We make moulded plastic toys and want to add a magnetic building-block robot for children from 18 months. The child pulls it apart, swaps its limbs and poses it by hand. It has no power supply.

1. Volume: 30,000 robots a year.
2. Standing with its arms hanging, it fits a space 140 mm high, 85 mm wide and 90 mm deep. It weighs no more than 100 g.
3. It has a head, a body, two arms and two tracks. It turns at the neck, waist, shoulders and hips, and stays at any angle where the child leaves it. No joint may have a stop that can be broken by forcing it.
4. Turning the head of a standing robot must not turn its waist.
5. It stands on a surface sloping 5°, with the arms in any position.
6. Lifted by its head, it hangs together.
7. Head, arms and tracks can be swapped between neck, shoulders and hips. They must always attract there, and sit centred.
8. It must meet EN 71-1. No piece that a child can separate may fit the small-parts cylinder (31.7 mm bore, 57.1 mm at its deepest). It must pass the drop, impact and 110 N compression tests.
9. A loose magnet of useful strength would break the standard. No magnet may come free, even if an outer seam opens.
10. It will be mouthed, and wiped with a damp cloth. Nothing may get inside.
11. Eyes, claws and wheels are printed on afterwards, so the face and both sides of arms and tracks need flat areas.
12. A mould may have one side-moving core at most. The assembly bench has no time for glue or screws.

## Design

**What a toddler does to it**

1. The cases that size the robot are lifting by the head, standing on a slope with both arms held forward, a hard squeeze, and twisting one joint without moving the next. The program's estimate is 79 g. Adding up the finished blocks gives 89 g (head 13, chest 16.4, pelvis 12.4, each arm 10.3, each track 13.2), so I use that heavier figure for loads.

**Seven hollow blocks**

2. The six joints divide the robot into head, chest, pelvis, two arms and two tracks. Solid blocks lose on mass: a track's outline is about 2,190 mm², so two solid ABS tracks 19.5 mm thick would weigh 2 × 43 cm³ × 1.05 = 90 g, leaving 10 g for the rest.

3. Head, arms and tracks are flat slabs 19.5 mm thick, which gives the printer flat sides. Chest and pelvis are turned barrels, 34.5 and 35.5 mm across, with a flat on each side for the limbs. Curved walls are stiff, so theirs are 1.2 mm against 1.4 mm on the slabs.

4. The tracks carry the stance. The straight sole reaches 16.0 mm ahead of the hip. Both arms level move the centre of mass about 20.6 × 15 / 89 = 3.5 mm forward. A 5° slope adds 54 × tan 5° = 4.7 mm, with the centre about 54 mm up. The total of 8.2 mm stays inside the sole.

**One magnet and one low peg per joint face**

5. Each face has one disc magnet on the joint's axis, so the pull is the same at every angle. A ring of small alternating magnets would let any face meet any other, but it would click to fixed angles.

6. The poles are fixed. North faces out of all four chest faces and both hips. South faces out of the head, arms, tracks and the top of the pelvis. Any head or limb therefore attracts at any neck, shoulder or hip.

7. Bare flat faces lose because friction lets a block rest off its axis, and the pelvis clears the table by only 0.65 mm. A peg 4 mm across and 0.7 mm high, over each north pole, turns in a 4.3 mm socket. That leaves 0.15 mm of play a side. The socket is deeper than the peg, so the flat land bears and not the peg's tip. There is no catch, and an overloaded joint simply parts.

8. The magnets at shoulders and hips are NdFeB N35, 8 × 3 mm. The plastic between a pair is about 1.8 + 1.5 = 3.3 mm, and I estimate a pull of 2.6 N. The neck carries the toy when it is lifted, so it has 8 × 5 mm magnets of the stronger grade N52, 3.5 mm apart, and an estimated 5.8 N. The waist must hold while the head turns, so it has the same discs, 3.3 mm apart, and an estimated 6.0 N. All pulls are to be tested.

**Friction is the brake**

9. Torque is friction (0.3) × force × mean radius of the land:

- Shoulder, land 20 × 6 mm: 0.3 × 2.6 × 5.8 = 4.5 mN·m. An arm with all its weight at the hand would need 0.10 × 37 = 3.7.
- Hips, the same land, trimmed a little at its foot by the pelvis's lower cone: just under 9 mN·m for the two. On a 5° slope with the arms forward, the body needs about 0.61 × 51 × sin 5° + 0.20 × 15 = 5.7.
- Waist, land 11 × 8 mm, with 0.49 N of weight on it: 0.3 × 6.49 × 3.8 = 7.4 mN·m. The limbs' 8 × 3 mm magnets would give only 3.4 here, and the waist would turn before the neck.
- Neck, land 7 mm across, with the head's 0.13 N: 0.3 × 5.93 × 2.96 = 5.3 mN·m. The waist's land used here would give 6.8, too close to the waist's own 7.4.

**Where the seams go**

10. A slab could split at mid-thickness, but on the head that seam would cut through the neck socket. Instead each slab is a deep tub with a flat cover, and the seam is a hairline 1.4 mm behind the outer face.

11. Chest and pelvis could split through their axis, but the seam would then cross every magnet and land. I put it 4.5 mm behind the axis, so each magnet and bearing land belongs to the front shell.

12. Every magnet has its own chamber, welded as well as the rim. If the rim opens, the chamber's weld still holds the lid over the magnet.

13. The tracks are symmetrical about the line through the hip, so one block turned over serves both sides. An arm is not: turned over, its forearm would bend backwards. The left arm is a mirrored pair of mouldings.

**Making it**

- All 14 mouldings are injection-moulded ABS, coloured in the material. It is tough and welds well. At 30,000 a year, each of the 12 designs justifies a steel mould.
- Slabs draw through their thickness. Chest and pelvis fronts part through the axis and pegs, so the pegs need no slides. Only the head tub and pelvis front need a side pin, for their sockets.
- Hollow posts, half on the tub and half on the cover, support the flat sides. Their root wall is 0.95 mm, two thirds of the face, against sink marks. I estimate under 30 MPa when a thumb presses a flat side with 100 N, to be tested.
- Ultrasonic welding closes rim, chambers and posts in one stroke. A 0.3 mm ridge melts, a lip centres the lid, and a rebate outside the land takes the flash.
- Bought parts are eight 8 × 3 mm magnets in N35 and four 8 × 5 mm in N52. There are no cables or hoses.

**Putting it together**

1. Lay the tub or front shell open side up in a non-magnetic nest.
2. Drop in the magnets from a jig that fixes the pole, and check each pole.
3. Put on the lid, whose posts or ribs trap the magnets, and weld.
4. Test pull and seam, then print.
5. Join tracks to pelvis, then add chest, arms and head.

The blocks are never reopened. A damaged block is replaced whole.

**Check against the brief**

1. 30,000 a year: the process suits it. Not costed.
2. Size and mass: met, at 127 mm high, 73 mm wide and 82 mm deep, and 89 g by the heavier figure.
3. Poses: no joint has a stop, and friction holds by calculation; to be tested. Blocks do get in each other's way. A hand meets its track after about 275° of swing, the head must be turned aside before an arm passes it, and the arms must be raised for a full turn at waist or hips. With the tracks flat on the table, the body leans only about 4° at the hips before the pelvis's foot touches.
4. Head before waist: met by calculation, with 5.3 mN·m at the neck against 7.4 at the waist. With the waist at a quarter turn it holds a little less, because the pelvis's land stops 4.25 mm behind the axis: 0.3 × 6.49 × 3.7 = 7.2. To be tested.
5. 5° slope: met by calculation, to be tested. Near 11° with the arms forward, the hips start to creep until the pelvis's foot touches the table.
6. Lifting by the head: met by calculation. 0.74 N hangs on an estimated 5.8 N at the neck, and 0.38 N on 6.0 N at the waist. The toy held out level by its head, face up, sizes the neck's magnets: the joint tilts onto the head's rounded rear edge, 19.5 / 2 − 1.2 = 8.6 mm from the axis, and the body needs 0.74 × 53 = 39 mN·m. The same discs in N35 would pull 3.9 N, and at 3.9 × 8.6 = 34 the body would drop off. In N52 they still pull about 5.4 N when the tilt has widened their gap by 0.15 mm, and resist 5.4 × 8.6 = 46. To be tested.
7. Swapping: met for polarity and centring. The chest's gate scar is on the neck peg. The head's socket clears the peg by 0.4 mm but a limb's by only 0.2 mm, so the gate is trimmed until no more than 0.1 mm stands proud.
8. Small parts: met. Chest and pelvis are at least 33 mm across at their widest, too wide for the 31.7 mm bore, and the slabs are at least 62 mm long, against a depth of 57.1 mm. Drop, impact and compression: to be tested on welded blocks, once the track's long side wall has been strengthened.
9. Magnets: two welds hold each lid, but in head, chest and pelvis the rim's weld is also the fourth side of each chamber, and the skin under a socket is a single 0.9 mm wall. If the rim opens, the other three sides still hold the lid: each chamber has at least 17 mm of weld there, 0.8 mm wide, and at half of ABS's 40 MPa that carries about 17 × 0.8 × 20 = 270 N. A disc 3 mm thick can't pass the crack. Nor can a disc 8 mm across leave through a broken skin, which is that thin only across the 4.3 mm socket. To be tested with the rim left unwelded, before release.
10. Sealing: a continuous weld, to be tested on each block.
11. Printing areas: met. The face and both sides of arms and tracks are flat up to their 1.2 mm rounded edges, broken only by a groove 0.6 mm wide on face and arms, and by the socket on the inner sides.
12. Tools and bench: met, with one side pin at most, no glue and no screws.

Other weak spots: about 0.3 N at the brow rocks the chest on its small waist land. A thumb on a track's long side wall gives an estimated 35 MPa, the highest in the slabs. The compression test's 110 N, against the thumb's 100 N, makes that 38.5 of ABS's 40 MPa. That is too close for an estimate, so this wall must be thickened or ribbed before the track's steel is cut. The ends of the pelvis's rear shell are thick at their corners and may show slight sinks.

**Still open**

The track's long side wall is still to be thickened or ribbed, before its steel is cut.

The pulls at neck and waist are estimates. The chambers for these magnets lie in the moulds of head, chest and pelvis, so no steel is cut for these before pairs of the N52 discs have been pulled apart across 3.3 and 3.5 mm of plastic.

design.py (build123d, millimetres) builds the pieces and their assembly, and ends with product, the parts list, where each made piece names the folder of its shop programs. Its other words: bodies: what moves as one, the first standing still; joins: how the copies of a body hold; joints: a tree, each at 0 in the pose drawn; after: joints that move first; holds_by: the pair that keeps a setting, or hand, or load; lifted: off the floor for this move; stops: copies that meet at the end of a range; order: each copy with the way it comes from, and how far; show: about six seconds of the product at work; yearly: how many are made in a year; spec: the ratings, loads, sizes and flows of such a product; tools: tool points with their payload.

FILE: design.py
"""Magnetic toy robot: seven hollow ABS blocks, welded shut, that swivel on hidden disc magnets."""

import math
from collections import namedtuple
from functools import partial

from build123d import *

# Eyes, badge, claws and wheels are print, and are left off.

# ---- Axes and pose ----
WAIST_Z = 39.5
SHOULDER_Z = 71.5
NECK_Z = 93
FOOT_Z = 0.5  # the pelvis hangs clear of the table
SHOULDER_X = 16.5  # from the body's axis to the land that an arm turns on
HIP_X = 17  # the same for a track
WAIST_TURN = -12.5
LEFT_ARM_RAISE = 39
RIGHT_SWING, LEFT_SWING = [-255, 17.5], [-210.5, 65]  # an arm swings round until its hand meets the track
ARM_CLEAR = 70  # raised so far, an arm lets its track turn all round

# ---- Mouldings ----
WALL = 1.4  # round a tub
FACE_WALL = 1.4  # the flat sides of head, arms and tracks
SHELL_WALL = 1.2  # chest and pelvis, which are stiff by their curve
RIB = 0.95  # a post's wall at its root: two thirds of the face that it stands on, against sink marks
TONGUE_WALL = 1  # the wall of the long post that traps a limb's magnet, so that its tip fills
POST_BORE = 2  # hollow posts keep the flat sides under 30 MPa of tension when a thumb presses with 100 N
DRAFT = 0.5  # the head's walls, posts, chambers, and the flats of chest and pelvis
FRONT_DRAFT, REAR_DRAFT = 1.5, 1  # inside the shells of chest and pelvis
LIMB_DRAFTS = (1, 0.6)  # the walls of arms and tracks, outside and inside
EDGE_R = 1.2  # round the flat sides
INSIDE_R = 0.6  # where walls meet inside
ROOT_R = 0.3  # at posts, and at the chambers of a front shell
REAR_ROOT_R = 0.5  # at the thicker chambers of a rear shell
LEAD_IN = 0.3
GROOVE_IN, GROOVE_W, GROOVE_H = 1.4, 0.6, 0.2  # the fine groove round the face and round both sides of an arm

# ---- Magnets: MAGNET 8x3 in NdFeB N35, and MAGNET 8x5 in N52 at neck and waist; magnetised along the axis ----
MAGNET_D = 8
MAGNET_T = 3
NECK_MAGNET_T = 5  # the toy hangs on this pair when it is carried by its head; the waist has the same, so that the head turns first
MAGNET_EDGE = 0.2
MAGNET_PLAY = 0.2
SKIN = 0.9  # the plastic between a socket and its magnet; under a peg lies the full wall
POCKET_D = MAGNET_D + MAGNET_PLAY
WELL_D = POCKET_D + 0.1  # the bore of the wide post that takes a limb's magnet
WELL_WALL = 1.05  # at its root, behind the face that the body hides
STACK_PLAY = 0.3  # so that no magnet holds a weld open
SLOT_PLAY = 0.4  # at the mouth of a magnet's slot; the draft leaves about half of it at the magnet
SLOT_R = 0.4  # in its corners
CHAMBER_WALL = 0.8  # round that slot, at the seam
CHEST_RIB, PELVIS_RIB = 0.9, 1.1  # the walls of the rear shells that are welded on it, as thin as will fill

# ---- Pilots: a low peg over each north pole turns in a socket over the south pole. It centres the joint, and has no catch ----
PEG_D, PEG_H = 4, 0.7
PEG_R = 0.2  # round its tip, and the lead-in of a socket
PEG_DRAFT = 5
SOCKET_D = PEG_D + 0.3
SOCKET_H = PEG_H + 0.2  # so that the land bears, and not the peg's tip
NECK_SOCKET_H = PEG_H + 0.4  # clears the scar of the chest's gate, which lies on the neck's peg
SOCKET_SKIN = SOCKET_H + SKIN  # from a face to the magnet under its socket

# ---- Ultrasonic seams: the wall's top is the weld land, and a lip inside it centres the lid ----
TRAP = 0.25  # a square rebate outside the land takes the flash, and leaves a hairline round the block's side
LIP_T, LIP_H = 0.7, 1
CHEST_RIM, PELVIS_RIM = 2.1, 2  # the wall of a rear shell, where it carries its lip
SEAM_FIT = 0.15  # a side
STEP_DRAFT = 2
RIDGE_H = 0.3  # energy directors melt flat in the weld; they are drawn as moulded, sunk in the face that they meet
RIDGE_W = 0.5  # in the middle of the land
RIDGE_TIP = 0.1


def lean(height, draft=DRAFT):
    """How far a drafted wall leans over that height."""
    return height * math.tan(math.radians(draft))


def bridge(a, b, radius):
    """The circle of that radius which holds circles a and b and touches both."""
    (x0, y0, r0), (x1, y1, r1) = a, b
    span, u, v = math.hypot(x1 - x0, y1 - y0), radius - r0, radius - r1
    way = math.atan2(y1 - y0, x1 - x0) + math.acos((span**2 + u**2 - v**2) / (2 * span * u))
    return x0 + u * math.cos(way), y0 + u * math.sin(way), radius


# ---- Head, arms and tracks: a tub with its floor on z = 0, and a flat cover ----
BLOCK_T = 19.5
TUB_SEAM = BLOCK_T - FACE_WALL
TUB_PARTING = TUB_SEAM - TRAP
POST_H = BLOCK_T / 2 - FACE_WALL  # tub and cover each carry half of a post, which keeps the cores short and the roots thin
# Outlines are circles (x, y, radius), anticlockwise, joined by their tangents; a negative radius is a hollow.

# ---- Head: x across, y up from the neck face ----
JAW = (20, 9, 9)
TEMPLE = (21, 20.6, 11.2)
BROW = (10.2, 31, 3)
CROWN = bridge(TEMPLE, BROW, 60)
DIP = (0, 40, -10)
HEAD_SIDE = [JAW, TEMPLE, CROWN, BROW]
HEAD = [*HEAD_SIDE, DIP, *[(-x, y, r) for x, y, r in reversed(HEAD_SIDE)]]
HEAD_POSTS = [(side * x, y) for x, y in ((6.5, 19), (14, 10.5), (19.5, 20.5)) for side in (-1, 1)]
HEAD_SLOT = BLOCK_T / 2 - FACE_WALL  # from the seam down to the magnet's axis
HEAD_SKIN = NECK_SOCKET_H + SKIN  # from the underside to the magnet's slot
# The middle of the underside, with z into the head, which leans back by its draft so that it lies flat on the neck.
HEAD_SEAT = Pos(0, lean(TUB_PARTING - BLOCK_T / 2), BLOCK_T / 2) * Rot(DRAFT - 90, 0, 0)

# ---- Arm: x forward, y up from the shoulder axis ----
SHOULDER = (0, 0, 13.7)
ELBOW = (-0.9, -27.7, 2.5)
WRIST = (14.3, -35.3, -6)
HAND = (29.5, -22.2, 11.7)
CROOK = (14.8, -14.2, -4.5)
ARM = [SHOULDER, ELBOW, WRIST, HAND, CROOK]
ARM_POSTS = [(1.5, -16.5), (28.5, -22.5)]

# ---- Track: x to the rear along its centre line. The hip lies on that line, so one block, turned over, serves both sides ----
REAR_R, REAR_X = 20, 20.8
FRONT_R, FRONT_X = 13.7, -16.2
TRACK = [(REAR_X, 0, REAR_R), (FRONT_X, 0, FRONT_R)]
TRACK_SLOPE = math.degrees(math.asin((REAR_R - FRONT_R) / (REAR_X - FRONT_X)))  # of the centre line, with the sole on the table
HIP_Z = FRONT_R - FRONT_X * math.sin(math.radians(TRACK_SLOPE))
TRACK_POSTS = [(x, side * y) for x, y in ((-16, 4), (13.5, 7), (27, 6)) for side in (-1, 1)]

# ---- Chest and pelvis: (radius, height over the table, bulge of the arc that ends there, corner radius) ----
CHEST_R = 17.25
PELVIS_R = 17.75
FOOT_R = 13
GROOVE_R = 11.7
CHEST = [
    (11.5, WAIST_Z, 0, 0),
    (GROOVE_R, 45, 0.9, 0.5),
    (GROOVE_R, 49.5, 0.7, 0.5),
    (GROOVE_R, 53.8, 0.7, 0.5),
    (CHEST_R, 58.8, 0, 2),
    (CHEST_R, 85.7, 0, 2),
    (GROOVE_R, 88.2, 0, 0.5),
    (11, NECK_Z, 1.1, 0),
]
PELVIS = [
    (FOOT_R, FOOT_Z, 0, 2),
    (FOOT_R, 3.8, 0, 1),
    (PELVIS_R, 8.3, 0, 3),
    (PELVIS_R, 29.5, 0, 3),
    (10.3, WAIST_Z, -0.4, 0),
]
# The seam lies behind the magnets, so each pole and each bearing land is one unbroken piece of the front shell.
SEAM_Z = MAGNET_D / 2 + MAGNET_PLAY + STACK_PLAY  # behind the axis
LAND_H = 0.15  # a land is flat, polished and without draft, and stands clear of the seam
SIDE_LAND = (20, 6)  # long and wide, at shoulders and hips
WAIST_LAND = (11, 11)  # on the pelvis
CHEST_LAND = (11, 8)  # the land that turns on it, short along the mould's pull
NECK_LAND = (7, 7)  # small, so that the head turns before the waist does
PEG_SKIN = LAND_H + lean(SEAM_Z) + SHELL_WALL  # from a land to the slot behind its peg, at the seam
# A joint face: its middle, the direction into the block, its land, its magnet's thickness, the plastic over that, and its pilot.
Joint = namedtuple("Joint", "x height angle land thick skin pilot", defaults=(MAGNET_T, PEG_SKIN, "peg"))
CHEST_FACES = [
    Joint(0, WAIST_Z, 90, CHEST_LAND, thick=NECK_MAGNET_T),
    Joint(SHOULDER_X, SHOULDER_Z, 180, SIDE_LAND),
    Joint(-SHOULDER_X, SHOULDER_Z, 0, SIDE_LAND),
    Joint(0, NECK_Z, -90, NECK_LAND, thick=NECK_MAGNET_T),
]
PELVIS_FACES = [
    Joint(0, WAIST_Z, -90, WAIST_LAND, thick=NECK_MAGNET_T, skin=SOCKET_SKIN, pilot="socket"),
    Joint(HIP_X, HIP_Z, 180, SIDE_LAND),
    Joint(-HIP_X, HIP_Z, 0, SIDE_LAND),
]

UP, DOWN = (0, 0, 1), (0, 0, -1)
OVER = Rot(180, 0, 0)
INWARD = Rot(0, 90, 0)  # turns z into the block, at a joint face of chest or pelvis


def outline(circles, inset=0, z=0):
    """The face inside the tangents and arcs round the circles, set in by inset, at height z."""
    runs = []
    for (x0, y0, r0), (x1, y1, r1) in zip(circles, circles[1:] + circles[:1]):
        slant = round((r0 - r1) / math.hypot(x1 - x0, y1 - y0), 12)
        way = math.atan2(y1 - y0, x1 - x0) - math.acos(slant)
        out = Vector(math.cos(way), math.sin(way))
        runs.append((Vector(x0, y0) + out * (r0 - inset), Vector(x1, y1) + out * (r1 - inset), Vector(-out.Y, out.X), abs(slant) < 1))
    with BuildSketch(Plane.XY.offset(z)) as face:
        with BuildLine():
            for (start, end, heading, straight), following in zip(runs, runs[1:] + runs[:1]):
                if straight:
                    Line(start, end)
                TangentArc(end, following[0], tangent=heading)
        make_face()
    return face.sketch


def bead(path, inset, z, width, height, tip):
    """A ridge on the plane at z, width at its foot and tip at its top; path(inset, z) gives the face that it runs round."""
    with BuildPart() as part:
        loft([path(inset - width / 2, z), path(inset - tip / 2, z + height)], ruled=True)
        loft([path(inset + width / 2, z), path(inset + tip / 2, z + height)], ruled=True, mode=Mode.SUBTRACT)
    return part.part


def director(path, wall, z):
    """The energy director in the middle of the weld land on a wall's top."""
    return bead(path, (TRAP + wall) / 2, z, RIDGE_W, RIDGE_H, RIDGE_TIP)


def groove(circles, inset, z, way):
    """The room of the fine groove in the flat side at z; way is 1 if it is cut upward, -1 if downward."""
    return bead(partial(outline, circles), inset + GROOVE_IN, z, GROOVE_W, way * GROOVE_H, GROOVE_W - 2 * GROOVE_H)


def spigot(path, wall, z):
    """The step under a lid's seam at z, which goes inside a wall of that thickness, with a lead-in."""
    foot = wall + SEAM_FIT
    neck = foot + lean(LIP_H - LEAD_IN, STEP_DRAFT)
    with BuildPart() as part:
        loft([path(foot, z), path(neck, z - LIP_H + LEAD_IN), path(neck + LEAD_IN, z - LIP_H)], ruled=True)
    return part.part


def lip(path, wall, z):
    """The same, cored out to a lip."""
    inside = wall + SEAM_FIT + LIP_T
    with BuildPart() as part:
        add(spigot(path, wall, z))
        loft([path(inside, z), path(inside - lean(LIP_H, STEP_DRAFT), z - LIP_H)], ruled=True, mode=Mode.SUBTRACT)
    return part.part


def post(bore, tall, pointed=False, thick=RIB):
    """A hollow post that stands on z = 0, with a rounded root. A pointed top is its energy director, and the bore's lead-in."""
    inner, outer = bore / 2, bore / 2 + thick
    mouth, rim = inner + lean(tall), outer - lean(tall)
    point = [((mouth + rim + side * RIDGE_TIP) / 2, tall + RIDGE_H) for side in (1, -1) if pointed]
    with BuildPart() as part:
        with BuildSketch(Plane.XZ) as wall:
            root = [(inner, 0), (inner - 2 * ROOT_R, 0), (inner - 2 * ROOT_R, -ROOT_R), (outer + 2 * ROOT_R, -ROOT_R), (outer + 2 * ROOT_R, 0), (outer, 0)]
            Polygon(*root, (rim, tall), *point, (mouth, tall), align=None)
            fillet([v for v in wall.vertices() if abs(v.Y) < 1e-3 and inner - ROOT_R < v.X < outer + ROOT_R], ROOT_R)
        revolve(axis=Axis.Z)
    return part.part


def peg():
    """The peg that stands on a land at z = 0."""
    with BuildPart() as part:
        with BuildSketch():
            Circle(PEG_D / 2)
        extrude(amount=PEG_H, taper=PEG_DRAFT)
        fillet(part.edges().group_by(Axis.Z)[-1], PEG_R)
    return part.part


def socket(deep=SOCKET_H):
    """The room of a socket, sunk upward from a face at z = 0, with its lead-in."""
    mouth, floor = SOCKET_D / 2, SOCKET_D / 2 - lean(deep - PEG_R, PEG_DRAFT)
    with BuildPart() as part:
        with BuildSketch(Plane.XZ) as half:
            Polygon((0, -PEG_R), (mouth + 2 * PEG_R, -PEG_R), (mouth, PEG_R), (floor, deep), (0, deep), align=None)
            fillet(half.vertices().group_by(Axis.Y)[-1].sort_by(Axis.X)[-1], PEG_R)
        revolve(axis=Axis.Z)
    return part.part


def slot(far, inset, z):
    """The outline of a chamber whose magnet reaches far behind a joint face at x = 0, set in by inset; its mirror image lies outside the block."""
    with BuildSketch(Plane.XY.offset(z)) as face:
        RectangleRounded(2 * (far + SLOT_PLAY - inset), MAGNET_D + SLOT_PLAY - 2 * inset, SLOT_R - inset)
    return face.sketch


def chamber(far, deep, thick=CHAMBER_WALL):
    """The block round a magnet's slot, from the seam at z = 0 down."""
    with BuildPart() as part:
        extrude(slot(far, -thick - lean(deep), -deep), deep, dir=UP, taper=DRAFT)
    return part.part


def pocket(near, far, deep, seat, thick=CHAMBER_WALL):
    """The room of a magnet's slot, from the seam at z = 0 down, less the stop rib that ends at seat under the seam."""
    with BuildPart() as part:
        with BuildSketch():
            with Locations((near, 0)):
                RectangleRounded(far - near + SLOT_PLAY, MAGNET_D + SLOT_PLAY, SLOT_R, align=(Align.MIN, Align.CENTER))
        extrude(amount=deep, dir=DOWN, taper=DRAFT)
        with BuildSketch(Plane.XY.offset(-deep)):
            Rectangle(2 * (far + SLOT_PLAY) + thick, thick + 2 * lean(deep - seat))
        extrude(amount=deep - seat, taper=DRAFT, mode=Mode.SUBTRACT)
    return part.part


def chamber_director(far, start):
    """The energy director on a chamber's three walls, and the slot's lead-in; at x = start it runs into the director of the rim."""
    with BuildPart() as part:
        add(bead(partial(slot, far), -CHAMBER_WALL / 2, 0, CHAMBER_WALL, RIDGE_H, RIDGE_TIP))
        split(bisect_by=Plane.YZ.offset(start))
    return part.part


def lip_gap(far, thick=CHAMBER_WALL):
    """The room in which a lip gives way to a chamber."""
    with BuildPart() as part:
        extrude(slot(far, -thick - SEAM_FIT, 0), 2 * LIP_H, dir=DOWN, taper=-STEP_DRAFT)
    return part.part


def tub(circles, posts, drafts, grooved, walls=None):
    """An open tub. Its cover is welded to the top of its wall, to its posts and to any walls inside."""
    outside, inside = drafts
    with BuildPart() as part:
        extrude(outline(circles, z=TUB_PARTING), TUB_PARTING, dir=DOWN, taper=outside)
        fillet(part.edges().group_by(Axis.Z)[0], EDGE_R)
        extrude(outline(circles, TRAP, TUB_PARTING), TRAP, dir=UP, taper=STEP_DRAFT)
        if grooved:
            add(groove(circles, lean(TUB_PARTING, outside), 0, 1), mode=Mode.SUBTRACT)
        with BuildPart(mode=Mode.SUBTRACT) as room:
            extrude(outline(circles, WALL, TUB_SEAM), TUB_SEAM - FACE_WALL, dir=DOWN, taper=inside)
            fillet(room.edges().group_by(Axis.Z)[0], INSIDE_R)
            if walls:
                add(walls, mode=Mode.SUBTRACT)
        add(director(partial(outline, circles), WALL, TUB_SEAM))
        with Locations(*[(x, y, FACE_WALL) for x, y in posts]):
            add(post(POST_BORE, POST_H, pointed=True))
    return part.part


def cover(circles, posts, grooved, gap=None):
    """A flat cover that laps the whole of its tub's wall; its seam is on z = 0 and its outer face on top."""
    with BuildPart() as part:
        extrude(outline(circles), FACE_WALL, dir=UP, taper=STEP_DRAFT)
        fillet(part.edges().group_by(Axis.Z)[-1], EDGE_R)
        if grooved:
            add(groove(circles, 0, FACE_WALL, -1), mode=Mode.SUBTRACT)
        add(lip(partial(outline, circles), WALL, 0))
        if gap:
            add(gap, mode=Mode.SUBTRACT)
        with Locations(*posts):
            add(OVER * post(POST_BORE, POST_H))
    return part.part


def limb_tub(circles, posts, grooved):
    """The side of a limb that lies on the body, with its socket. Its magnet drops down a wide post, which is welded shut as a second barrier."""
    with BuildPart() as part:
        add(tub(circles, posts, LIMB_DRAFTS, grooved))
        with Locations((0, 0, FACE_WALL)):
            add(post(WELL_D, POST_H, pointed=True, thick=WELL_WALL))
        with BuildSketch(Plane.XY.offset(FACE_WALL)):
            Circle((WELL_D + WELL_WALL) / 2)
        extrude(amount=SOCKET_SKIN - FACE_WALL)
        add(socket(), mode=Mode.SUBTRACT)
    return part.part


def limb_cover(circles, posts, grooved):
    """The outer side of a limb. A ring shuts the magnet's post, and a long post inside it traps the magnet."""
    with BuildPart() as part:
        add(cover(circles, posts, grooved))
        add(OVER * post(WELL_D, POST_H))
        add(OVER * post(POST_BORE, TUB_SEAM - SOCKET_SKIN - MAGNET_T - STACK_PLAY, thick=TONGUE_WALL))
    return part.part


def make_arm_tub():
    return limb_tub(ARM, ARM_POSTS, grooved=True)


def make_arm_cover():
    return limb_cover(ARM, ARM_POSTS, grooved=True)


def make_left_arm_tub():
    with BuildPart() as part:
        add(make_arm_tub())
        mirror(about=Plane.YZ, mode=Mode.REPLACE)
    return part.part


def make_left_arm_cover():
    with BuildPart() as part:
        add(make_arm_cover())
        mirror(about=Plane.YZ, mode=Mode.REPLACE)
    return part.part


def make_track_tub():
    return limb_tub(TRACK, TRACK_POSTS, grooved=False)


def make_track_cover():
    return limb_cover(TRACK, TRACK_POSTS, grooved=False)


def make_head_tub():
    """The back of the head. The neck magnet slides down a chamber behind the socket in the underside, and the weld runs all round both."""
    far, seam = HEAD_SKIN + NECK_MAGNET_T, Location((0, 0, TUB_SEAM), 90)
    with BuildPart() as part:
        add(tub(HEAD, HEAD_POSTS, (DRAFT, DRAFT), grooved=False, walls=seam * chamber(far, TUB_SEAM)))
        add(seam * pocket(HEAD_SKIN, far, TUB_SEAM - FACE_WALL, HEAD_SLOT + POCKET_D / 2), mode=Mode.SUBTRACT)
        add(seam * chamber_director(far, (TRAP + WALL) / 2))
        add(HEAD_SEAT * socket(NECK_SOCKET_H), mode=Mode.SUBTRACT)
    return part.part


def make_head_cover():
    """The face. A post goes down the chamber and traps the magnet."""
    far = HEAD_SKIN + NECK_MAGNET_T
    with BuildPart() as part:
        add(cover(HEAD, HEAD_POSTS, grooved=True, gap=Rot(0, 0, 90) * lip_gap(far)))
        with Locations((0, (HEAD_SKIN + far + SLOT_PLAY) / 2)):
            add(OVER * post(POST_BORE, HEAD_SLOT - MAGNET_D / 2 - STACK_PLAY))
    return part.part


def section(rows, z=0):
    """Chest or pelvis cut along its axis, which is y, and z behind it; y = 0 is the waist face."""
    with BuildSketch() as face:
        with BuildLine():
            points = [(math.sqrt(r**2 - z**2), height - WAIST_Z) for r, height, _, _ in rows]
            for start, end, (r, _, bulge, _) in zip(points, points[1:], rows[1:]):
                if bulge:
                    SagittaArc(start, end, -bulge * r / end[0])
                else:
                    Line(start, end)
            mirror(about=Plane.YZ)
            for r, y in (points[0], points[-1]):
                Line((-r, y), (r, y))
        make_face()
        for (r, y), (_, _, _, corner) in zip(points, rows):
            if corner:
                fillet([v for v in face.vertices() if math.hypot(abs(v.X) - r, v.Y - y) < 1e-3], corner)
    return face.sketch


def flats(rows, flat, inset):
    """The rectangle that the two side flats and the two ends of chest or pelvis enclose, set in by inset."""
    low, high = rows[0][1] - WAIST_Z, rows[-1][1] - WAIST_Z
    with BuildSketch() as face:
        with Locations((0, (low + high) / 2)):
            Rectangle(2 * (flat - inset), high - low - 2 * inset)
    return face.sketch


def barrel(rows, inset=0):
    """The turned body, set in by inset."""
    with BuildPart() as part:
        with BuildSketch():
            add(section(rows))
            if inset:
                offset(amount=-inset)
            split(bisect_by=Plane.YZ)
        revolve(axis=Axis.Y)
    return part.part


def shell_seam(rows, flat, inset, z):
    """The outline of chest or pelvis at the seam, set in by inset, at height z."""
    with BuildSketch(Plane.XY.offset(z)) as face:
        add(section(rows, SEAM_Z))
        add(flats(rows, flat, LAND_H + lean(SEAM_Z)), mode=Mode.INTERSECT)
        offset(amount=-inset)
    return face.sketch


def at_face(face, z=0):
    """The place of a joint face, with x into the block."""
    return Location((face.x, face.height - WAIST_Z, z), face.angle)


def blend(edges, mouth):
    """Those edges of a room that don't lie in its mouth, from left to right."""
    inner = [edge for edge in edges if abs(edge.center().Z - mouth) > 1e-3]
    return sorted(inner, key=lambda edge: [round(v, 2) for v in edge.center()])


def hollow(rows, flat, inset, mouth, way, draft):
    """The room in a shell, along way from its mouth, where it lies inset inside the seam. Its corners at both end walls are round."""
    rows, deep = [(*rows[0][:3], 0), *rows[1:]], SEAM_Z + PELVIS_R
    with BuildPart() as part:
        add(barrel(rows, SHELL_WALL))
        if way == DOWN:
            # Behind the axis the inside runs straight out to the seam, so that the core draws.
            extrude(flats(rows, flat, -SHELL_WALL), deep, dir=UP)
        extrude(shell_seam(rows, flat, inset, mouth), deep, dir=way, taper=draft, mode=Mode.INTERSECT)
        for end in (0, -1):
            fillet(blend(part.faces().sort_by(Axis.Y)[end].edges(), mouth), INSIDE_R)
    return part.part


def chambered(room, blocks, mouth, radius):
    """That room less the chambers that stand in it. Their roots are round, with a smaller radius where the full one doesn't fit, and sharp where none does."""
    with BuildPart() as part:
        add(room)
        for block in blocks:
            add(block, mode=Mode.SUBTRACT)
            roots = blend(part.edges(Select.NEW), mouth)
            for share in (1, 0.6, 0.3):
                try:
                    fillet(roots, share * radius)
                    break
                except ValueError:
                    continue
    return part.part


def front_shell(rows, flat, faces):
    """The deep shell of chest or pelvis, open toward +z, with its axis on z = 0: the lands with their pilots, and a chamber for each magnet."""
    path = partial(shell_seam, rows, flat)
    deep, edge, seat = SEAM_Z + PELVIS_R, SEAM_Z - TRAP, SEAM_Z + POCKET_D / 2
    with BuildPart() as part:
        extrude(flats(rows, flat, LAND_H), deep, dir=DOWN, taper=DRAFT)
        extrude(flats(rows, flat, LAND_H), edge, dir=UP, taper=DRAFT)
        for face in faces:
            with BuildSketch(Plane(at_face(face) * INWARD)):
                SlotOverall(*face.land, rotation=90)
                split(bisect_by=Plane.YZ.offset(-edge))
            extrude(amount=SHELL_WALL)
        add(barrel(rows), mode=Mode.INTERSECT)
        extrude(path(TRAP, edge), TRAP, dir=UP, taper=STEP_DRAFT)
        blocks = [at_face(face, SEAM_Z) * chamber(face.skin + face.thick, deep) for face in faces]
        add(chambered(hollow(rows, flat, SHELL_WALL, SEAM_Z, DOWN, FRONT_DRAFT), blocks, SEAM_Z, ROOT_R), mode=Mode.SUBTRACT)
        with BuildPart(mode=Mode.SUBTRACT):
            add([at_face(face, SEAM_Z) * pocket(face.skin, face.skin + face.thick, deep, seat) for face in faces])
            add(barrel(rows, SHELL_WALL), mode=Mode.INTERSECT)
        add(director(path, SHELL_WALL, SEAM_Z))
        for face in faces:
            add(at_face(face, SEAM_Z) * chamber_director(face.skin + face.thick, PEG_SKIN - (SHELL_WALL - TRAP) / 2))
            if face.pilot == "peg":
                add(at_face(face) * INWARD * OVER * peg())
            else:
                add(at_face(face) * INWARD * socket(), mode=Mode.SUBTRACT)
    return part.part


def rear_shell(rows, flat, faces, rim, rib):
    """The shallow shell that shuts it: a lip, and for each chamber the walls that it is welded to and a rib that traps its magnet."""
    path, deep, mouth = partial(shell_seam, rows, flat), PELVIS_R - SEAM_Z + SHELL_WALL, SEAM_Z - LIP_H
    with BuildPart() as part:
        with BuildSketch(Plane.XY.offset(SEAM_Z)):
            add(flats(rows, flat, LAND_H + lean(SEAM_Z)))
        extrude(amount=deep, taper=DRAFT)
        add(barrel(rows), mode=Mode.INTERSECT)
        add(spigot(path, SHELL_WALL, SEAM_Z))
        # The wall is thicker under the lip, but not inside the chambers.
        blocks = [at_face(face, mouth) * OVER * chamber(face.skin + face.thick, deep + LIP_H, rib) for face in faces]
        add(chambered(hollow(rows, flat, rim, mouth, UP, REAR_DRAFT), blocks, mouth, REAR_ROOT_R), mode=Mode.SUBTRACT)
        with BuildPart(mode=Mode.SUBTRACT):
            add([at_face(face, SEAM_Z) * OVER * pocket(face.skin, face.skin + face.thick, deep, 0, rib) for face in faces])
            add(barrel(rows, SHELL_WALL), mode=Mode.INTERSECT)
        for face in faces:
            add(at_face(face, SEAM_Z) * lip_gap(face.skin + face.thick, rib + REAR_ROOT_R), mode=Mode.SUBTRACT)
    return part.part


def make_chest_front():
    return front_shell(CHEST, SHOULDER_X, CHEST_FACES)


def make_chest_rear():
    return rear_shell(CHEST, SHOULDER_X, CHEST_FACES, CHEST_RIM, CHEST_RIB)


def make_pelvis_front():
    return front_shell(PELVIS, HIP_X, PELVIS_FACES)


def make_pelvis_rear():
    return rear_shell(PELVIS, HIP_X, PELVIS_FACES, PELVIS_RIM, PELVIS_RIB)


def disc(thick):
    """A nickel-plated disc magnet on z = 0."""
    with BuildPart() as part:
        Cylinder(MAGNET_D / 2, thick, align=(Align.CENTER, Align.CENTER, Align.MIN))
        chamfer(part.edges().filter_by(GeomType.CIRCLE), MAGNET_EDGE)
    return part.part


def make_magnet():
    return disc(MAGNET_T)


def make_neck_magnet():
    return disc(NECK_MAGNET_T)


UPPER = Rot(0, 0, WAIST_TURN)
AT_PELVIS = Pos(0, 0, WAIST_Z) * Rot(90, 180, 0)
AT_CHEST = UPPER * AT_PELVIS
AT_NECK = UPPER * Pos(0, 0, NECK_Z)
AT_HEAD = AT_NECK * HEAD_SEAT.inverse()
TO_RIGHT, TO_LEFT = Rot(90, -90, 0), Rot(90, 90, 0)  # every limb has its cover outward
AT_RIGHT_ARM = UPPER * Pos(-SHOULDER_X, 0, SHOULDER_Z) * TO_RIGHT
AT_LEFT_ARM = UPPER * Pos(SHOULDER_X, 0, SHOULDER_Z) * Rot(-LEFT_ARM_RAISE, 0, 0) * TO_LEFT
AT_RIGHT_TRACK = Pos(-HIP_X, 0, HIP_Z) * TO_LEFT * Rot(0, 0, TRACK_SLOPE) * OVER
AT_LEFT_TRACK = Pos(HIP_X, 0, HIP_Z) * TO_LEFT * Rot(0, 0, TRACK_SLOPE)
LIMBS = [AT_RIGHT_ARM, AT_LEFT_ARM, AT_RIGHT_TRACK, AT_LEFT_TRACK]
ON_TUB = Pos(0, 0, TUB_SEAM)


def in_slot(face):
    """The place of a magnet in chest or pelvis, drawn against the wall by its partner."""
    return at_face(face) * Pos(face.skin + lean(SEAM_Z + MAGNET_D / 2), 0, 0) * INWARD


if __name__ == "__main__":
    magnet, neck_magnet = make_magnet(), make_neck_magnet()
    track_tub, track_cover = make_track_tub(), make_track_cover()
    assembly = Compound(children=[
        AT_PELVIS * make_pelvis_front(),  # Pelvis front-1
        AT_PELVIS * make_pelvis_rear(),  # Pelvis rear-1
        AT_CHEST * make_chest_front(),  # Chest front-1
        AT_CHEST * make_chest_rear(),  # Chest rear-1
        AT_HEAD * make_head_tub(),  # Head tub-1
        AT_HEAD * ON_TUB * make_head_cover(),  # Head cover-1
        AT_RIGHT_ARM * make_arm_tub(),  # Arm tub-1
        AT_RIGHT_ARM * ON_TUB * make_arm_cover(),  # Arm cover-1
        AT_LEFT_ARM * make_left_arm_tub(),  # Left arm tub-1
        AT_LEFT_ARM * ON_TUB * make_left_arm_cover(),  # Left arm cover-1
        *[place * track_tub for place in LIMBS[2:]],  # Track tub
        *[place * ON_TUB * track_cover for place in LIMBS[2:]],  # Track cover
        *[place * Pos(0, 0, SOCKET_SKIN) * magnet for place in LIMBS],  # Magnet
        *[AT_PELVIS * in_slot(face) * magnet for face in PELVIS_FACES[1:]],  # Magnet
        *[AT_CHEST * in_slot(face) * magnet for face in CHEST_FACES[1:-1]],  # Magnet
        AT_CHEST * in_slot(CHEST_FACES[-1]) * neck_magnet,  # Neck magnet-1
        AT_NECK * Pos(0, 0, HEAD_SKIN + lean(TRAP)) * neck_magnet,  # Neck magnet-2
        AT_PELVIS * in_slot(PELVIS_FACES[0]) * neck_magnet,  # Neck magnet-3
        AT_CHEST * in_slot(CHEST_FACES[0]) * neck_magnet,  # Neck magnet-4
    ])


def turned(x, y, z):
    return [round(v, 4) for v in Vector(x, y, z).rotate(Axis.Z, WAIST_TURN)]


def magnets(*numbers):
    return [f"Magnet-{n}" for n in numbers]


BURGUNDY, GREY, SLATE = "#7a1f48 plastic", "#c3c5c8 plastic", "#2d323c plastic"
LEFT, RIGHT, BACK = turned(1, 0, 0), turned(-1, 0, 0), turned(0, 1, 0)
FORWARD = turned(0, -1, lean(1))  # the way that the leaning head looks

# Each block: the shell that takes the magnets, the magnets, the lid that is welded on, and the way that they go in from.
BLOCKS = {
    "pelvis": ("Pelvis front-1", [*magnets(5, 6), "Neck magnet-3"], "Pelvis rear-1", [0, 1, 0]),
    "chest": ("Chest front-1", [*magnets(7, 8), "Neck magnet-1", "Neck magnet-4"], "Chest rear-1", BACK),
    "head": ("Head tub-1", ["Neck magnet-2"], "Head cover-1", FORWARD),
    "right arm": ("Arm tub-1", magnets(1), "Arm cover-1", RIGHT),
    "left arm": ("Left arm tub-1", magnets(2), "Left arm cover-1", LEFT),
    "right track": ("Track tub-1", magnets(3), "Track cover-1", [-1, 0, 0]),
    "left track": ("Track tub-2", magnets(4), "Track cover-2", [1, 0, 0]),
}

product = {
    "name": "Magnetic toy robot",
    "yearly": 30000,
    "pieces": {
        "Head tub": {"folder": "head_tub", "material": "ABS", "finish": BURGUNDY},
        "Head cover": {"folder": "head_cover", "material": "ABS", "finish": BURGUNDY},
        "Chest front": {"folder": "chest_front", "material": "ABS", "finish": GREY},
        "Chest rear": {"folder": "chest_rear", "material": "ABS", "finish": GREY},
        "Pelvis front": {"folder": "pelvis_front", "material": "ABS", "finish": GREY},
        "Pelvis rear": {"folder": "pelvis_rear", "material": "ABS", "finish": GREY},
        "Arm tub": {"folder": "arm_tub", "material": "ABS", "finish": BURGUNDY},
        "Arm cover": {"folder": "arm_cover", "material": "ABS", "finish": BURGUNDY},
        "Left arm tub": {"folder": "left_arm_tub", "material": "ABS", "finish": BURGUNDY},
        "Left arm cover": {"folder": "left_arm_cover", "material": "ABS", "finish": BURGUNDY},
        "Track tub": {"folder": "track_tub", "material": "ABS", "finish": SLATE},
        "Track cover": {"folder": "track_cover", "material": "ABS", "finish": SLATE},
        "Magnet": {"bought": "MAGNET 8x3"},
        "Neck magnet": {"bought": "MAGNET 8x5"},
    },
    "bodies": {name: [shell, lid, *discs] for name, (shell, discs, lid, _) in BLOCKS.items()},
    # The welds are ultrasonic: all round each block, round each magnet, and on each post. The magnets are shut in, with no glue.
    "joins": [[lid, shell, "weld"] for shell, _, lid, _ in BLOCKS.values()],
    # Poles: north faces out of the chest and the hips, south out of head, arms, tracks and the top of the pelvis
    # A peg centres each joint, and a pair of magnets presses it: 2.6 N at shoulders and hips, 6.0 N at the waist, 5.8 N at the neck.
    # The magnets under holds_by never touch: they press the two ABS faces together, whose friction keeps the setting
    "joints": [
        {"name": "right hip", "type": "hinge", "on": "pelvis", "moves": "right track", "at": [-HIP_X, 0, HIP_Z], "axis": [1, 0, 0],
         "lifted": True, "after": {"waist": -WAIST_TURN, "right shoulder": -ARM_CLEAR}, "holds_by": magnets(3, 5)},
        {"name": "left hip", "type": "hinge", "on": "pelvis", "moves": "left track", "at": [HIP_X, 0, HIP_Z], "axis": [1, 0, 0],
         "lifted": True, "after": {"waist": -WAIST_TURN, "left shoulder": LEFT_ARM_RAISE - ARM_CLEAR}, "holds_by": magnets(4, 6)},
        {"name": "waist", "type": "hinge", "on": "pelvis", "moves": "chest", "at": [0, 0, WAIST_Z], "axis": [0, 0, 1],
         "after": {"right shoulder": -LEFT_ARM_RAISE}, "holds_by": ["Neck magnet-4", "Neck magnet-3"]},
        {"name": "right shoulder", "type": "hinge", "on": "chest", "moves": "right arm", "at": turned(-SHOULDER_X, 0, SHOULDER_Z), "axis": LEFT,
         "range": RIGHT_SWING, "after": {"neck": 90}, "holds_by": magnets(1, 7)},
        {"name": "left shoulder", "type": "hinge", "on": "chest", "moves": "left arm", "at": turned(SHOULDER_X, 0, SHOULDER_Z), "axis": LEFT,
         "range": LEFT_SWING, "after": {"neck": 90}, "holds_by": magnets(2, 8)},
        {"name": "neck", "type": "hinge", "on": "chest", "moves": "head", "at": [0, 0, NECK_Z], "axis": [0, 0, 1],
         "holds_by": ["Neck magnet-2", "Neck magnet-1"]},
    ],
    "stops": [
        {"joint": "right shoulder", "at": RIGHT_SWING[0], "between": ["Arm tub-1", "Track tub-1"]},
        {"joint": "right shoulder", "at": RIGHT_SWING[1], "between": ["Arm tub-1", "Track cover-1"]},
        {"joint": "left shoulder", "at": LEFT_SWING[0], "between": ["Left arm tub-1", "Track cover-2"]},
        {"joint": "left shoulder", "at": LEFT_SWING[1], "between": ["Left arm tub-1", "Track tub-2"]},
    ],
    # The hands are closed drums and carry nothing.
    "tools": [
        {"on": copy, "at": [round(v, 1) for v in (place * Pos(side * HAND[0], HAND[1], BLOCK_T / 2)).position], "payload_kg": 0}
        for copy, place, side in (("Arm tub-1", AT_RIGHT_ARM, 1), ("Left arm tub-1", AT_LEFT_ARM, -1))
    ],
    "order": [
        *[{"group": name, "steps": [{"put": [shell]}, {"put": discs, "from": way, "travel": 25}, {"put": [lid], "from": way, "travel": 20}]}
          for name, (shell, discs, lid, way) in BLOCKS.items()],
        {"put": ["@pelvis"]},
        {"put": ["@right track"], "from": [-1, 0, 0], "travel": 25},
        {"put": ["@left track"], "from": [1, 0, 0], "travel": 25},
        {"put": ["@chest"], "from": [0, 0, 1], "travel": 25},
        {"put": ["@right arm"], "from": RIGHT, "travel": 25},
        {"put": ["@left arm"], "from": LEFT, "travel": 25},
        {"put": ["@head"], "from": [0, 0, 1], "travel": 25},
    ],
    "show": [
        {"move": {"right shoulder": -50, "left shoulder": 25, "neck": 35}, "seconds": 1},
        {"move": {"waist": 60, "neck": -40, "left shoulder": -20}, "seconds": 1},
        {"move": {"waist": -40, "neck": 90}, "seconds": 1},
        {"move": {"waist": 0, "right shoulder": -170, "left shoulder": -100}, "seconds": 1},
        {"move": {"right hip": -25, "left hip": 25, "right shoulder": -60, "left shoulder": -20}, "seconds": 1},
        {"move": {"right hip": 0, "left hip": 0, "neck": 0}, "seconds": 0.8},
        {"move": {"right shoulder": 0, "left shoulder": 0}, "seconds": 0.7},
    ],
    "spec": {"size": [None, None, NECK_Z + BROW[1] + BROW[2]], "grams": 79},
}
